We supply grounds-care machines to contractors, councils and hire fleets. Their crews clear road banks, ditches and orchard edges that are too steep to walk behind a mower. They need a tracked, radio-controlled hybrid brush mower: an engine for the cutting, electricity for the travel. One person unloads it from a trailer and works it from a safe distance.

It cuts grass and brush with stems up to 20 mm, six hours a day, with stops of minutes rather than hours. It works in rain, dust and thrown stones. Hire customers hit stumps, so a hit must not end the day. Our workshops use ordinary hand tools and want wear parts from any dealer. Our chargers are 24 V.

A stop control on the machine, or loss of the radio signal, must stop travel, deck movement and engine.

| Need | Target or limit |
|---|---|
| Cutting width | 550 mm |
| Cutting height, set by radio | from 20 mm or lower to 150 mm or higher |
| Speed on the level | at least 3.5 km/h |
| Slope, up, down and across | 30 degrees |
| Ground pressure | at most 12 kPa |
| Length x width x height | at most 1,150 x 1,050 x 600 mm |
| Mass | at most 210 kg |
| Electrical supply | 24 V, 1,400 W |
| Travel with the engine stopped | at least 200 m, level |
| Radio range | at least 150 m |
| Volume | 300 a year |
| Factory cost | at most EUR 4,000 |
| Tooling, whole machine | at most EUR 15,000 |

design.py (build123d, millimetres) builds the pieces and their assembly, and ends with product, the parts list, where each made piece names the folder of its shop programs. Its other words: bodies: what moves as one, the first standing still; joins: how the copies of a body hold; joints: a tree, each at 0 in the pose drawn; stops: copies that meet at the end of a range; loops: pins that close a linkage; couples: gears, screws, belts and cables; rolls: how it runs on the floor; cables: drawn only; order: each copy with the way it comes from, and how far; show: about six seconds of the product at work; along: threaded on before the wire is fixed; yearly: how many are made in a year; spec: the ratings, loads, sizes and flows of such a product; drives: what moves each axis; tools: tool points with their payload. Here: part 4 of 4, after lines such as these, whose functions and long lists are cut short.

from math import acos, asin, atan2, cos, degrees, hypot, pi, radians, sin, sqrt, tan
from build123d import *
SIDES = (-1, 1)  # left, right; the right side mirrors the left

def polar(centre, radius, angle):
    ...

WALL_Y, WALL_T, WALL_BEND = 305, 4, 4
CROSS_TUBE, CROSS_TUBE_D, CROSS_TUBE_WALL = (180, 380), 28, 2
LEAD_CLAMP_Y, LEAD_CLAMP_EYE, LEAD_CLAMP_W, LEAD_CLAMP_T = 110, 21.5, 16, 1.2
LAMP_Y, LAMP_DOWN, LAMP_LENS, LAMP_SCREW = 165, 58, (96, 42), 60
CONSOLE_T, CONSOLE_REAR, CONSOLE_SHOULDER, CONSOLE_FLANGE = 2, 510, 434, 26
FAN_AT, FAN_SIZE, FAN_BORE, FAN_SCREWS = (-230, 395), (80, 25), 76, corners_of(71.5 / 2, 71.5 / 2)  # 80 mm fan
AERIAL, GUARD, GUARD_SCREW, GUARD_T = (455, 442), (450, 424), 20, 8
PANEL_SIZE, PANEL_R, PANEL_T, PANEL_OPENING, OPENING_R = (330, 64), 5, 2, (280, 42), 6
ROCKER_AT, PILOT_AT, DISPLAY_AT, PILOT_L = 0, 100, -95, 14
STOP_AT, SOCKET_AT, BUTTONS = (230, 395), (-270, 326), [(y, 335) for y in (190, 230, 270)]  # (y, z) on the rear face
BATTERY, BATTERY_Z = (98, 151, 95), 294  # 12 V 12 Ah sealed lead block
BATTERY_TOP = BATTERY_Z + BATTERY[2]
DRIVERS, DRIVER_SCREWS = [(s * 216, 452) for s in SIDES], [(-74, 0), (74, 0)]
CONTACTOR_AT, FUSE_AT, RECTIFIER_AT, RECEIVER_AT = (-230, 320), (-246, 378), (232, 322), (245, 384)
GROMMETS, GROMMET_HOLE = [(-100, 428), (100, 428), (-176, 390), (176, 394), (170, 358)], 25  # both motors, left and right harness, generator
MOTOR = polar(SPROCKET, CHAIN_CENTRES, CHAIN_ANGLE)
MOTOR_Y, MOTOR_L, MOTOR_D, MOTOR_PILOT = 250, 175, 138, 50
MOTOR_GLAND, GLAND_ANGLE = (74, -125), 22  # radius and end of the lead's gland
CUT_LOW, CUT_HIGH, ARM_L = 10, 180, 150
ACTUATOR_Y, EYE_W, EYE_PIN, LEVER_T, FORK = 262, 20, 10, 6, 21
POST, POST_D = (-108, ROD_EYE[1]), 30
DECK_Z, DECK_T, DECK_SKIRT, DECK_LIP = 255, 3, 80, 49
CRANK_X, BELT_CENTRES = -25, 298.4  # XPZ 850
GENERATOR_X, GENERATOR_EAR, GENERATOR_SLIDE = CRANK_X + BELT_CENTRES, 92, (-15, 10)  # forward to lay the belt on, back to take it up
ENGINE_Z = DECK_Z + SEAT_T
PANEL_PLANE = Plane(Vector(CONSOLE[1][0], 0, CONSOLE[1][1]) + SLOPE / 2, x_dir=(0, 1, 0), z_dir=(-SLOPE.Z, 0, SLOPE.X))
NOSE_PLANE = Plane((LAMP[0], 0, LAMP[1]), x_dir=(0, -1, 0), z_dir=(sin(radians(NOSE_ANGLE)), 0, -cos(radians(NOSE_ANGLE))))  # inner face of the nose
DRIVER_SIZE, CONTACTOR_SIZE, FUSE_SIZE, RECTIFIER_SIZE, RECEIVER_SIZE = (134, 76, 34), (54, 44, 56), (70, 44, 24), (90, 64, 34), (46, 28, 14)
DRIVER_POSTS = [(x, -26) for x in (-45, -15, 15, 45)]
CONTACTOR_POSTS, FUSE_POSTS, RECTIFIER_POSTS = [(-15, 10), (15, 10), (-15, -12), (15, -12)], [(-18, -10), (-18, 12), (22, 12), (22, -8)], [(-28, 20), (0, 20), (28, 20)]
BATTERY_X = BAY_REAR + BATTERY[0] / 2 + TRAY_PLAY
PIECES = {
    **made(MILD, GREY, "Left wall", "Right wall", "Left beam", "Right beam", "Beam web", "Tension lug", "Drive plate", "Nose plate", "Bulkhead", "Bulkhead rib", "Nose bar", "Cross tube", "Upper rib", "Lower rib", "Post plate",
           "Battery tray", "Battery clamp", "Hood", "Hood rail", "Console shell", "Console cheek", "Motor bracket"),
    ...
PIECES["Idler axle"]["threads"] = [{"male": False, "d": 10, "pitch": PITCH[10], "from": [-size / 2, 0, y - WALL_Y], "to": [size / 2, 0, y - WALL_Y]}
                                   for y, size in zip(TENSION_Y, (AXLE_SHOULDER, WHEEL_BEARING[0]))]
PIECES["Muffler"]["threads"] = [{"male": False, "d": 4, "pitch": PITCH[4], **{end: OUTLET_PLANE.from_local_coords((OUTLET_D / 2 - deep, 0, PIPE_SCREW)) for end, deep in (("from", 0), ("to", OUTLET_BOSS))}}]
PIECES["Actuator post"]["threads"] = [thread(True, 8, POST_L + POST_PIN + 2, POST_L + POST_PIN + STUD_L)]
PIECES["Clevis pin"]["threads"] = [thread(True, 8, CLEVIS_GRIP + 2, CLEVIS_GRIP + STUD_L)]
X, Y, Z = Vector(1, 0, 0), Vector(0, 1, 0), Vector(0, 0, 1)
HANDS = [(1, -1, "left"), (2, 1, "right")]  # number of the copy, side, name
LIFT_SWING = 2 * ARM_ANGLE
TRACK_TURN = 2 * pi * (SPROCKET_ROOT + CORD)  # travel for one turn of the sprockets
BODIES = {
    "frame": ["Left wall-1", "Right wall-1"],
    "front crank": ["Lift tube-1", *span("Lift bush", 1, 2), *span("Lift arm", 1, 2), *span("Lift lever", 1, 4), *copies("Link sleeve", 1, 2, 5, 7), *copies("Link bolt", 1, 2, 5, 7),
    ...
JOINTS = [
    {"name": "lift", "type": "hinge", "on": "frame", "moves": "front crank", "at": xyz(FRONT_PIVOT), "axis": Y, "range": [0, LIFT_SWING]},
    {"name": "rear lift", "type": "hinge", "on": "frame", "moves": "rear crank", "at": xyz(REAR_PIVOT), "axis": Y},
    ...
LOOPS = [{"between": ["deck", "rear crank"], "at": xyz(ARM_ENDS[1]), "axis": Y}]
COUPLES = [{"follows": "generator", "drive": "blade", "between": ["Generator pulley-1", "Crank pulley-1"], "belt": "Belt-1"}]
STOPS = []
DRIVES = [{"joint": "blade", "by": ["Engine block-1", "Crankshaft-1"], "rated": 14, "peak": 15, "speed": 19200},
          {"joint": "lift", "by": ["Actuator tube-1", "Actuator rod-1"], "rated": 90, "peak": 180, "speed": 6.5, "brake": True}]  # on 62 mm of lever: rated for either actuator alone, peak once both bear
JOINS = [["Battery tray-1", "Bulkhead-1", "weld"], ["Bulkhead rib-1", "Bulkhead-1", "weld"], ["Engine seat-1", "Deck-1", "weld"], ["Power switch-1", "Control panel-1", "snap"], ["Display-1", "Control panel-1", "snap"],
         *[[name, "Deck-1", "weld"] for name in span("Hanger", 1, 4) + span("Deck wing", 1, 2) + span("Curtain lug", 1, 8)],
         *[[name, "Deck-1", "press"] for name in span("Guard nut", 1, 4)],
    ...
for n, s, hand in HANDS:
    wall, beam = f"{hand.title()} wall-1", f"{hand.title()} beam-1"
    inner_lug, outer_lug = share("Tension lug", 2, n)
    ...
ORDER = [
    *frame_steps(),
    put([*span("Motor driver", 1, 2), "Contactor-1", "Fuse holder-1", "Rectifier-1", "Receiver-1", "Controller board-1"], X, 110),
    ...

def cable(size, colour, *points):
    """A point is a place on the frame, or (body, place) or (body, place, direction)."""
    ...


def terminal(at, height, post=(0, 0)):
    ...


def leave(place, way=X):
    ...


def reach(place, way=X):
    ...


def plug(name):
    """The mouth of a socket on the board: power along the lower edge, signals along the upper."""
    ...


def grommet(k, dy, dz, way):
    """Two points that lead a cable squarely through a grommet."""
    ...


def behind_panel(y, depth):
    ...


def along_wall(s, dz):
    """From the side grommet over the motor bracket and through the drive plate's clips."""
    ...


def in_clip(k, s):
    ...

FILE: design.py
def motor_lead(n, s):
    gland = polar(MOTOR, MOTOR_GLAND[0], 90 - s * GLAND_ANGLE)
    return cable(12, "#d8701c", leave((gland[0], s * (MOTOR_Y + MOTOR_GLAND[1]), gland[1]), Y * s), (gland[0] - 26, s * 185, gland[1] + 6), (165, s * 238, 503), (118, s * 262, 462), (128, s * 250, 418),
                 (172, s * 190, 404), ("frame", (CROSS_TUBE[0], s * LEAD_CLAMP_Y, CROSS_TUBE[1] + LEAD_CLAMP_EYE), Y * -s), (205, s * 48, 403), ("frame", (262, s * 32, 406), X), (320, s * 72, 418),
                 *grommet(n - 1, 0, 0, 1), ("frame", (418, s * 100, 428), X), ("frame", (468, s * 150, 427), Y * s), reach(terminal(DRIVERS[n - 1], DRIVER_TOP, (s * -15, DRIVER_POSTS[0][1]))))


def engine_lead(k, size, colour, in_grommet, *start):
    """One of three leads that lie in a loop on the raised deck, which the lift draws out."""
    step = 7 * k
    return cable(size, colour, *start, *grommet(2, *in_grommet, -1), (330, step - 160, 368), ("frame", (200, step - 150, 356), -X), (135, step - 165, 322),
                 *[("deck", (x, y, z + step)) for x, y, z in ((70, -184, 282), (-8, -186, 286), (-20, -162, 318))], ("deck", (CRANK_X + 35, -136, ENGINE_Z + 70 + step), Y))


DRIVER_TOP, CONTACTOR_TOP, FUSE_TOP, RECTIFIER_TOP = (size[2] + 6 for size in (DRIVER_SIZE, CONTACTOR_SIZE, FUSE_SIZE, RECTIFIER_SIZE))
POLES = {(s, u): (BATTERY_X + u * 30, s * (BATTERY[1] - 14), BATTERY_TOP + 6) for s in SIDES for u in SIDES}
DRIVER_PLUS, DRIVER_MINUS = ([terminal(at, DRIVER_TOP, (s * y, DRIVER_POSTS[0][1])) for s, at in zip(SIDES, DRIVERS)] for y in (45, 15))
FUSE_OUT, FUSE_CONTROL, FUSE_IN, FUSE_CHARGE = (terminal(FUSE_AT, FUSE_TOP, post) for post in FUSE_POSTS)
MAIN_IN, MAIN_OUT, COIL_PLUS, COIL_MINUS = (terminal(CONTACTOR_AT, CONTACTOR_TOP, post) for post in CONTACTOR_POSTS)
CHARGE_MINUS, CHARGE_PLUS, PHASES = (terminal(RECTIFIER_AT, RECTIFIER_TOP, post) for post in RECTIFIER_POSTS)
STOP_BACK = (CONSOLE_REAR - 38, *STOP_AT)
SOCKET_PLUS, SOCKET_MINUS = ((CONSOLE_REAR - 24, SOCKET_AT[0] + s * 4, SOCKET_AT[1]) for s in SIDES)
FAN_LEAD = (CONSOLE_REAR - CONSOLE_T - FAN_SIZE[1] / 2, FAN_AT[0] + FAN_SIZE[0] / 2, FAN_AT[1] + 20)
INSIDE_PANEL = -PANEL_PLANE.z_dir

# Rails and what they feed:
#   24 V main, 125 A: two batteries in series; 125 A fuse; 150 A contactor; both motor drivers (30 A each, 60 A peak) and the starter. 16 mm2 red and black, on ring lugs.
#   28 V charging, 54 A: generator (44 A a phase, 3 x 6 mm2 in silicone); rectifier; 10 mm2 through its own 70 A fuse to the battery's side of the main fuse.
#   24 V control, 10 A: from the battery through the third fuse and the power switch to the controller board. 1.5 mm2. The charging socket lies behind this fuse, ahead of the switch.
#   24 V behind the stop button, 8.3 A: the contactor's coil, coils and contacts of all relays, and the head lamps.
#   24 V auxiliary, 1.1 A: a resettable fuse on the board, for the fan, the display and the pilot lamp.
#   5 V, 0.2 A: regulator on the board, for its processor and the receiver.
#   Track motors, their Hall sensors and spring brakes: one orange lead each from its driver; the driver takes speed and direction from the board's "left driver" or "right driver" plug.
#   Actuators with their limit switches (2.5 A each): reversing relays on the board, plug "lift". Head lamps: plug "lamps".
#   Starter (60 A for seconds): 10 mm2 from behind the contactor and back to minus; its solenoid and the ignition stop: relays on the board, plug "engine".
#   Stop button: one pair of 1.5 mm2 from plug "contactor" feeds the rail behind it, so it cuts tracks, lift and starter whatever the processor does, and the brakes close;
#   the board senses it and waits for a reset. A second pair from plug "engine" grounds the ignition.
#   Watchdog: a relay on the board, outside the processor, fed from the stop button and held in only by the running program's pulses. When they stop for 0.2 s, it cuts the rail behind the button and grounds the ignition.
#   Fan, display, pilot lamp and push buttons: plug "panel". Receiver, with an aerial on each cheek: plug "receiver".
CABLES = [
    cable(8, "#b02020", leave(POLES[-1, -1], Vector(2, -3, 0.6)), (416, -180, 402), reach(FUSE_IN, Vector(0.2, 1, 0.3))),

    cable(8, "black", leave(POLES[-1, 1], Y), ("frame", (POLES[-1, 1][0], 0, BATTERY_TOP + 10), Y), reach(POLES[1, 1], -Y)),
    cable(8, "black", leave(POLES[1, -1], Vector(2, 3, 0.2)), (422, 190, 401), reach(DRIVER_MINUS[1], Vector(0.1, -1, -1))),
    cable(8, "black", leave(DRIVER_MINUS[1]), ("frame", (450, 200, 454), -Y), ("frame", (450, -200, 454), -Y), reach(DRIVER_MINUS[0])),
    cable(8, "#b02020", leave(FUSE_OUT), reach(MAIN_IN, Vector(0, -0.4, 1))),
    cable(8, "#b02020", leave(MAIN_OUT, Z), (436, -234, 380), reach(DRIVER_PLUS[0], Vector(0.2, 0.4, -1))),
    cable(8, "#b02020", leave(DRIVER_PLUS[0]), ("frame", (460, -218, 442), Y), ("frame", (460, 218, 442), Y), reach(DRIVER_PLUS[1])),
    cable(6, "black", leave(CHARGE_MINUS, Z), (426, 216, 382), reach(DRIVER_MINUS[1], Vector(0.2, -0.2, -1))),
    cable(6, "#b02020", leave(CHARGE_PLUS, Vector(0.4, 0, 1)), (446, 212, 388), ("frame", (484, 145, 422), -Y), ("frame", (484, -120, 422), -Y), (456, -190, 384), reach(FUSE_CHARGE, Vector(1, 0.5, 0.1))),
    cable(3, "#b02020", leave(FUSE_CONTROL), (446, -232, 404), (446, -170, 412), (436, -60, 442), reach(behind_panel(ROCKER_AT - 2, 15.1), INSIDE_PANEL)),
    cable(3, "#b02020", leave(FUSE_CONTROL), (450, -276, 365), reach(SOCKET_PLUS, -X)),
    cable(3, "black", leave(DRIVER_MINUS[0]), (458, -246, 385), (462, -260, 345), reach(SOCKET_MINUS, -X)),
    cable(3, "#b02020", leave(behind_panel(ROCKER_AT + 2, 15.1), INSIDE_PANEL), (432, -25, 440), reach(plug("supply"))),
    cable(3, "black", leave(DRIVER_MINUS[0]), (440, -190, 442), (430, -80, 440), reach(plug("supply"))),
    cable(6, "black", leave(plug("contactor")), (428, 0, 424), (432, 100, 414), (440, 180, 412), reach(STOP_BACK, -X)),
    cable(4, "black", leave(plug("engine")), (436, 60, 416), (450, 178, 411), reach((STOP_BACK[0], STOP_AT[0], STOP_AT[1] + 5), -X)),
    cable(3, "#b02020", leave(plug("contactor")), (430, -66, 416), (462, -170, 408), (470, -228, 335), reach(COIL_PLUS)),
    cable(3, "black", leave(COIL_MINUS), (465, -200, 335), (450, -170, 408), (425, -60, 420), reach(plug("contactor"))),
    *[cable(4, "black", leave(plug(f"{hand} driver")), (428, s * 105, 484), reach(terminal(DRIVERS[n - 1], DRIVER_SIZE[2], (s * -50, 24)))) for n, s, hand in HANDS],
    cable(4, "black", leave(plug("receiver")), (425, 60, 468), (436, 170, 440), (432, 222, 396), reach(terminal(RECEIVER_AT, RECEIVER_SIZE[2], (-12, 0)))),
    cable(2, "black", leave(terminal(RECEIVER_AT, RECEIVER_SIZE[2], (12, 0))), (435, 272, 405), reach((AERIAL[0], WALL_Y - 12, AERIAL[1]), -Y)),
    cable(2, "black", leave(terminal(RECEIVER_AT, RECEIVER_SIZE[2], (6, 0))), (450, 240, 410), (472, 170, 448), (472, -220, 448), reach((AERIAL[0], 12 - WALL_Y, AERIAL[1]), Y)),
    cable(3, "black", leave(plug("panel")), (425, -55, 462), reach(behind_panel(DISPLAY_AT, 16), INSIDE_PANEL)),
    cable(3, "black", leave(plug("panel")), (430, 45, 466), reach(behind_panel(PILOT_AT, PILOT_L - PANEL_T), INSIDE_PANEL)),
    cable(3, "black", leave(plug("panel")), (432, -40, 464), (486, -120, 438), reach(FAN_LEAD, Y)),
    *[cable(3, "black", leave(plug("panel")), (432, 30, 450), (462, 160, 412), (468, y - 8, 368), reach((CONSOLE_REAR - 30, y, z), -X)) for y, z in BUTTONS],
    *[motor_lead(n, s) for n, s, _ in HANDS],
    *[cable(5, "black", leave(plug("lift")), (424, s * 60, 412), (424, s * 145, 410), *grommet(n + 1, -2.5, 5 * (s < 0), -1), *along_wall(s, 2), (-20, s * 284, 455), (-90, s * 266, 395),
            (f"{hand} actuator", (POST[0] - 42, s * ACTUATOR_Y, POST[1] + 36), -X)) for n, s, hand in HANDS],
    *[cable(4, "black", leave(plug("lamps")), (430, s * 70, 410), (430, s * 148, 408), *grommet(n + 1, 3, 5 * (s < 0), -1), *along_wall(s, -2.5), (-20, s * 292, 445), (-60, s * 290, 395), (-125, s * 290, 366),
            in_clip(0, s), (-188, s * 294, 321), ("frame", (-225, s * 288, 302), -X), in_clip(1, s), (-432, s * 274, 300), (-436, s * 225, 318),
            reach(NOSE_PLANE.from_local_coords((-s * (LAMP_Y + 20), 0, -20)), -NOSE_PLANE.z_dir)) for n, s, _ in HANDS],
    engine_lead(-1, 6, "#b02020", (-3.2, -4.5), leave(MAIN_OUT, Vector(0, 0.4, 1)), (426, -190, 372)),
    engine_lead(0, 6, "black", (3.2, -4.5), leave(DRIVER_MINUS[0], Vector(0.3, 1, -0.8)), (420, -190, 394)),
    engine_lead(1, 4, "black", (0, 0.6), leave(plug("engine")), (436, -50, 412), (434, -150, 408)),
    cable(12, "black", leave(PHASES), ("frame", (460, 215, 350), -Y), ("frame", (416, GROMMETS[4][0], GROMMETS[4][1]), -X), *grommet(4, 0, 0, -1), (325, 176, 342),
          *[("deck", place) for place in ((280, 184, 296), (236, 156, 286), (244, 116, 326))], ("deck", (GENERATOR_X, 60, DECK_Z + 90), -Y)),
]

product = {
    "name": "Tracked radio-controlled hybrid brush mower, 550 mm cut",
    "yearly": 300,
    "pieces": PIECES,
    "bodies": BODIES,
    "joins": JOINS,
    "joints": JOINTS,
    "stops": STOPS,
    "loops": LOOPS,
    "couples": COUPLES,
    "drives": DRIVES,
    "tools": [{"on": "Blade carrier-1", "at": [CRANK_X, 0, CUT_HIGH], "payload_kg": 0}],
    "rolls": {"along": [-1, 0, 0], "wheels": []},
    "cables": CABLES,
    "order": ORDER,
    "show": [{"move": {"blade": 720, "lift": LIFT_SWING * 0.85}, "seconds": 2},
             {"move": {"blade": 2880, "left track": 360, "right track": 360, "roll": TRACK_TURN}, "seconds": 2.5, "steady": True},
             {"move": {"blade": 3600, "left track": 540, "right track": 540, "roll": 1.5 * TRACK_TURN, "lift": 0}, "seconds": 1.5}],
    "spec": {"grams": 175000, "size": [1025, 930, 528], "volts": 24, "watts": 1400,
             "loads": [{"joint": "blade", "newton_metres": 15}, *[{"joint": f"{hand} track", "newton_metres": 109} for _, _, hand in HANDS]]},
}
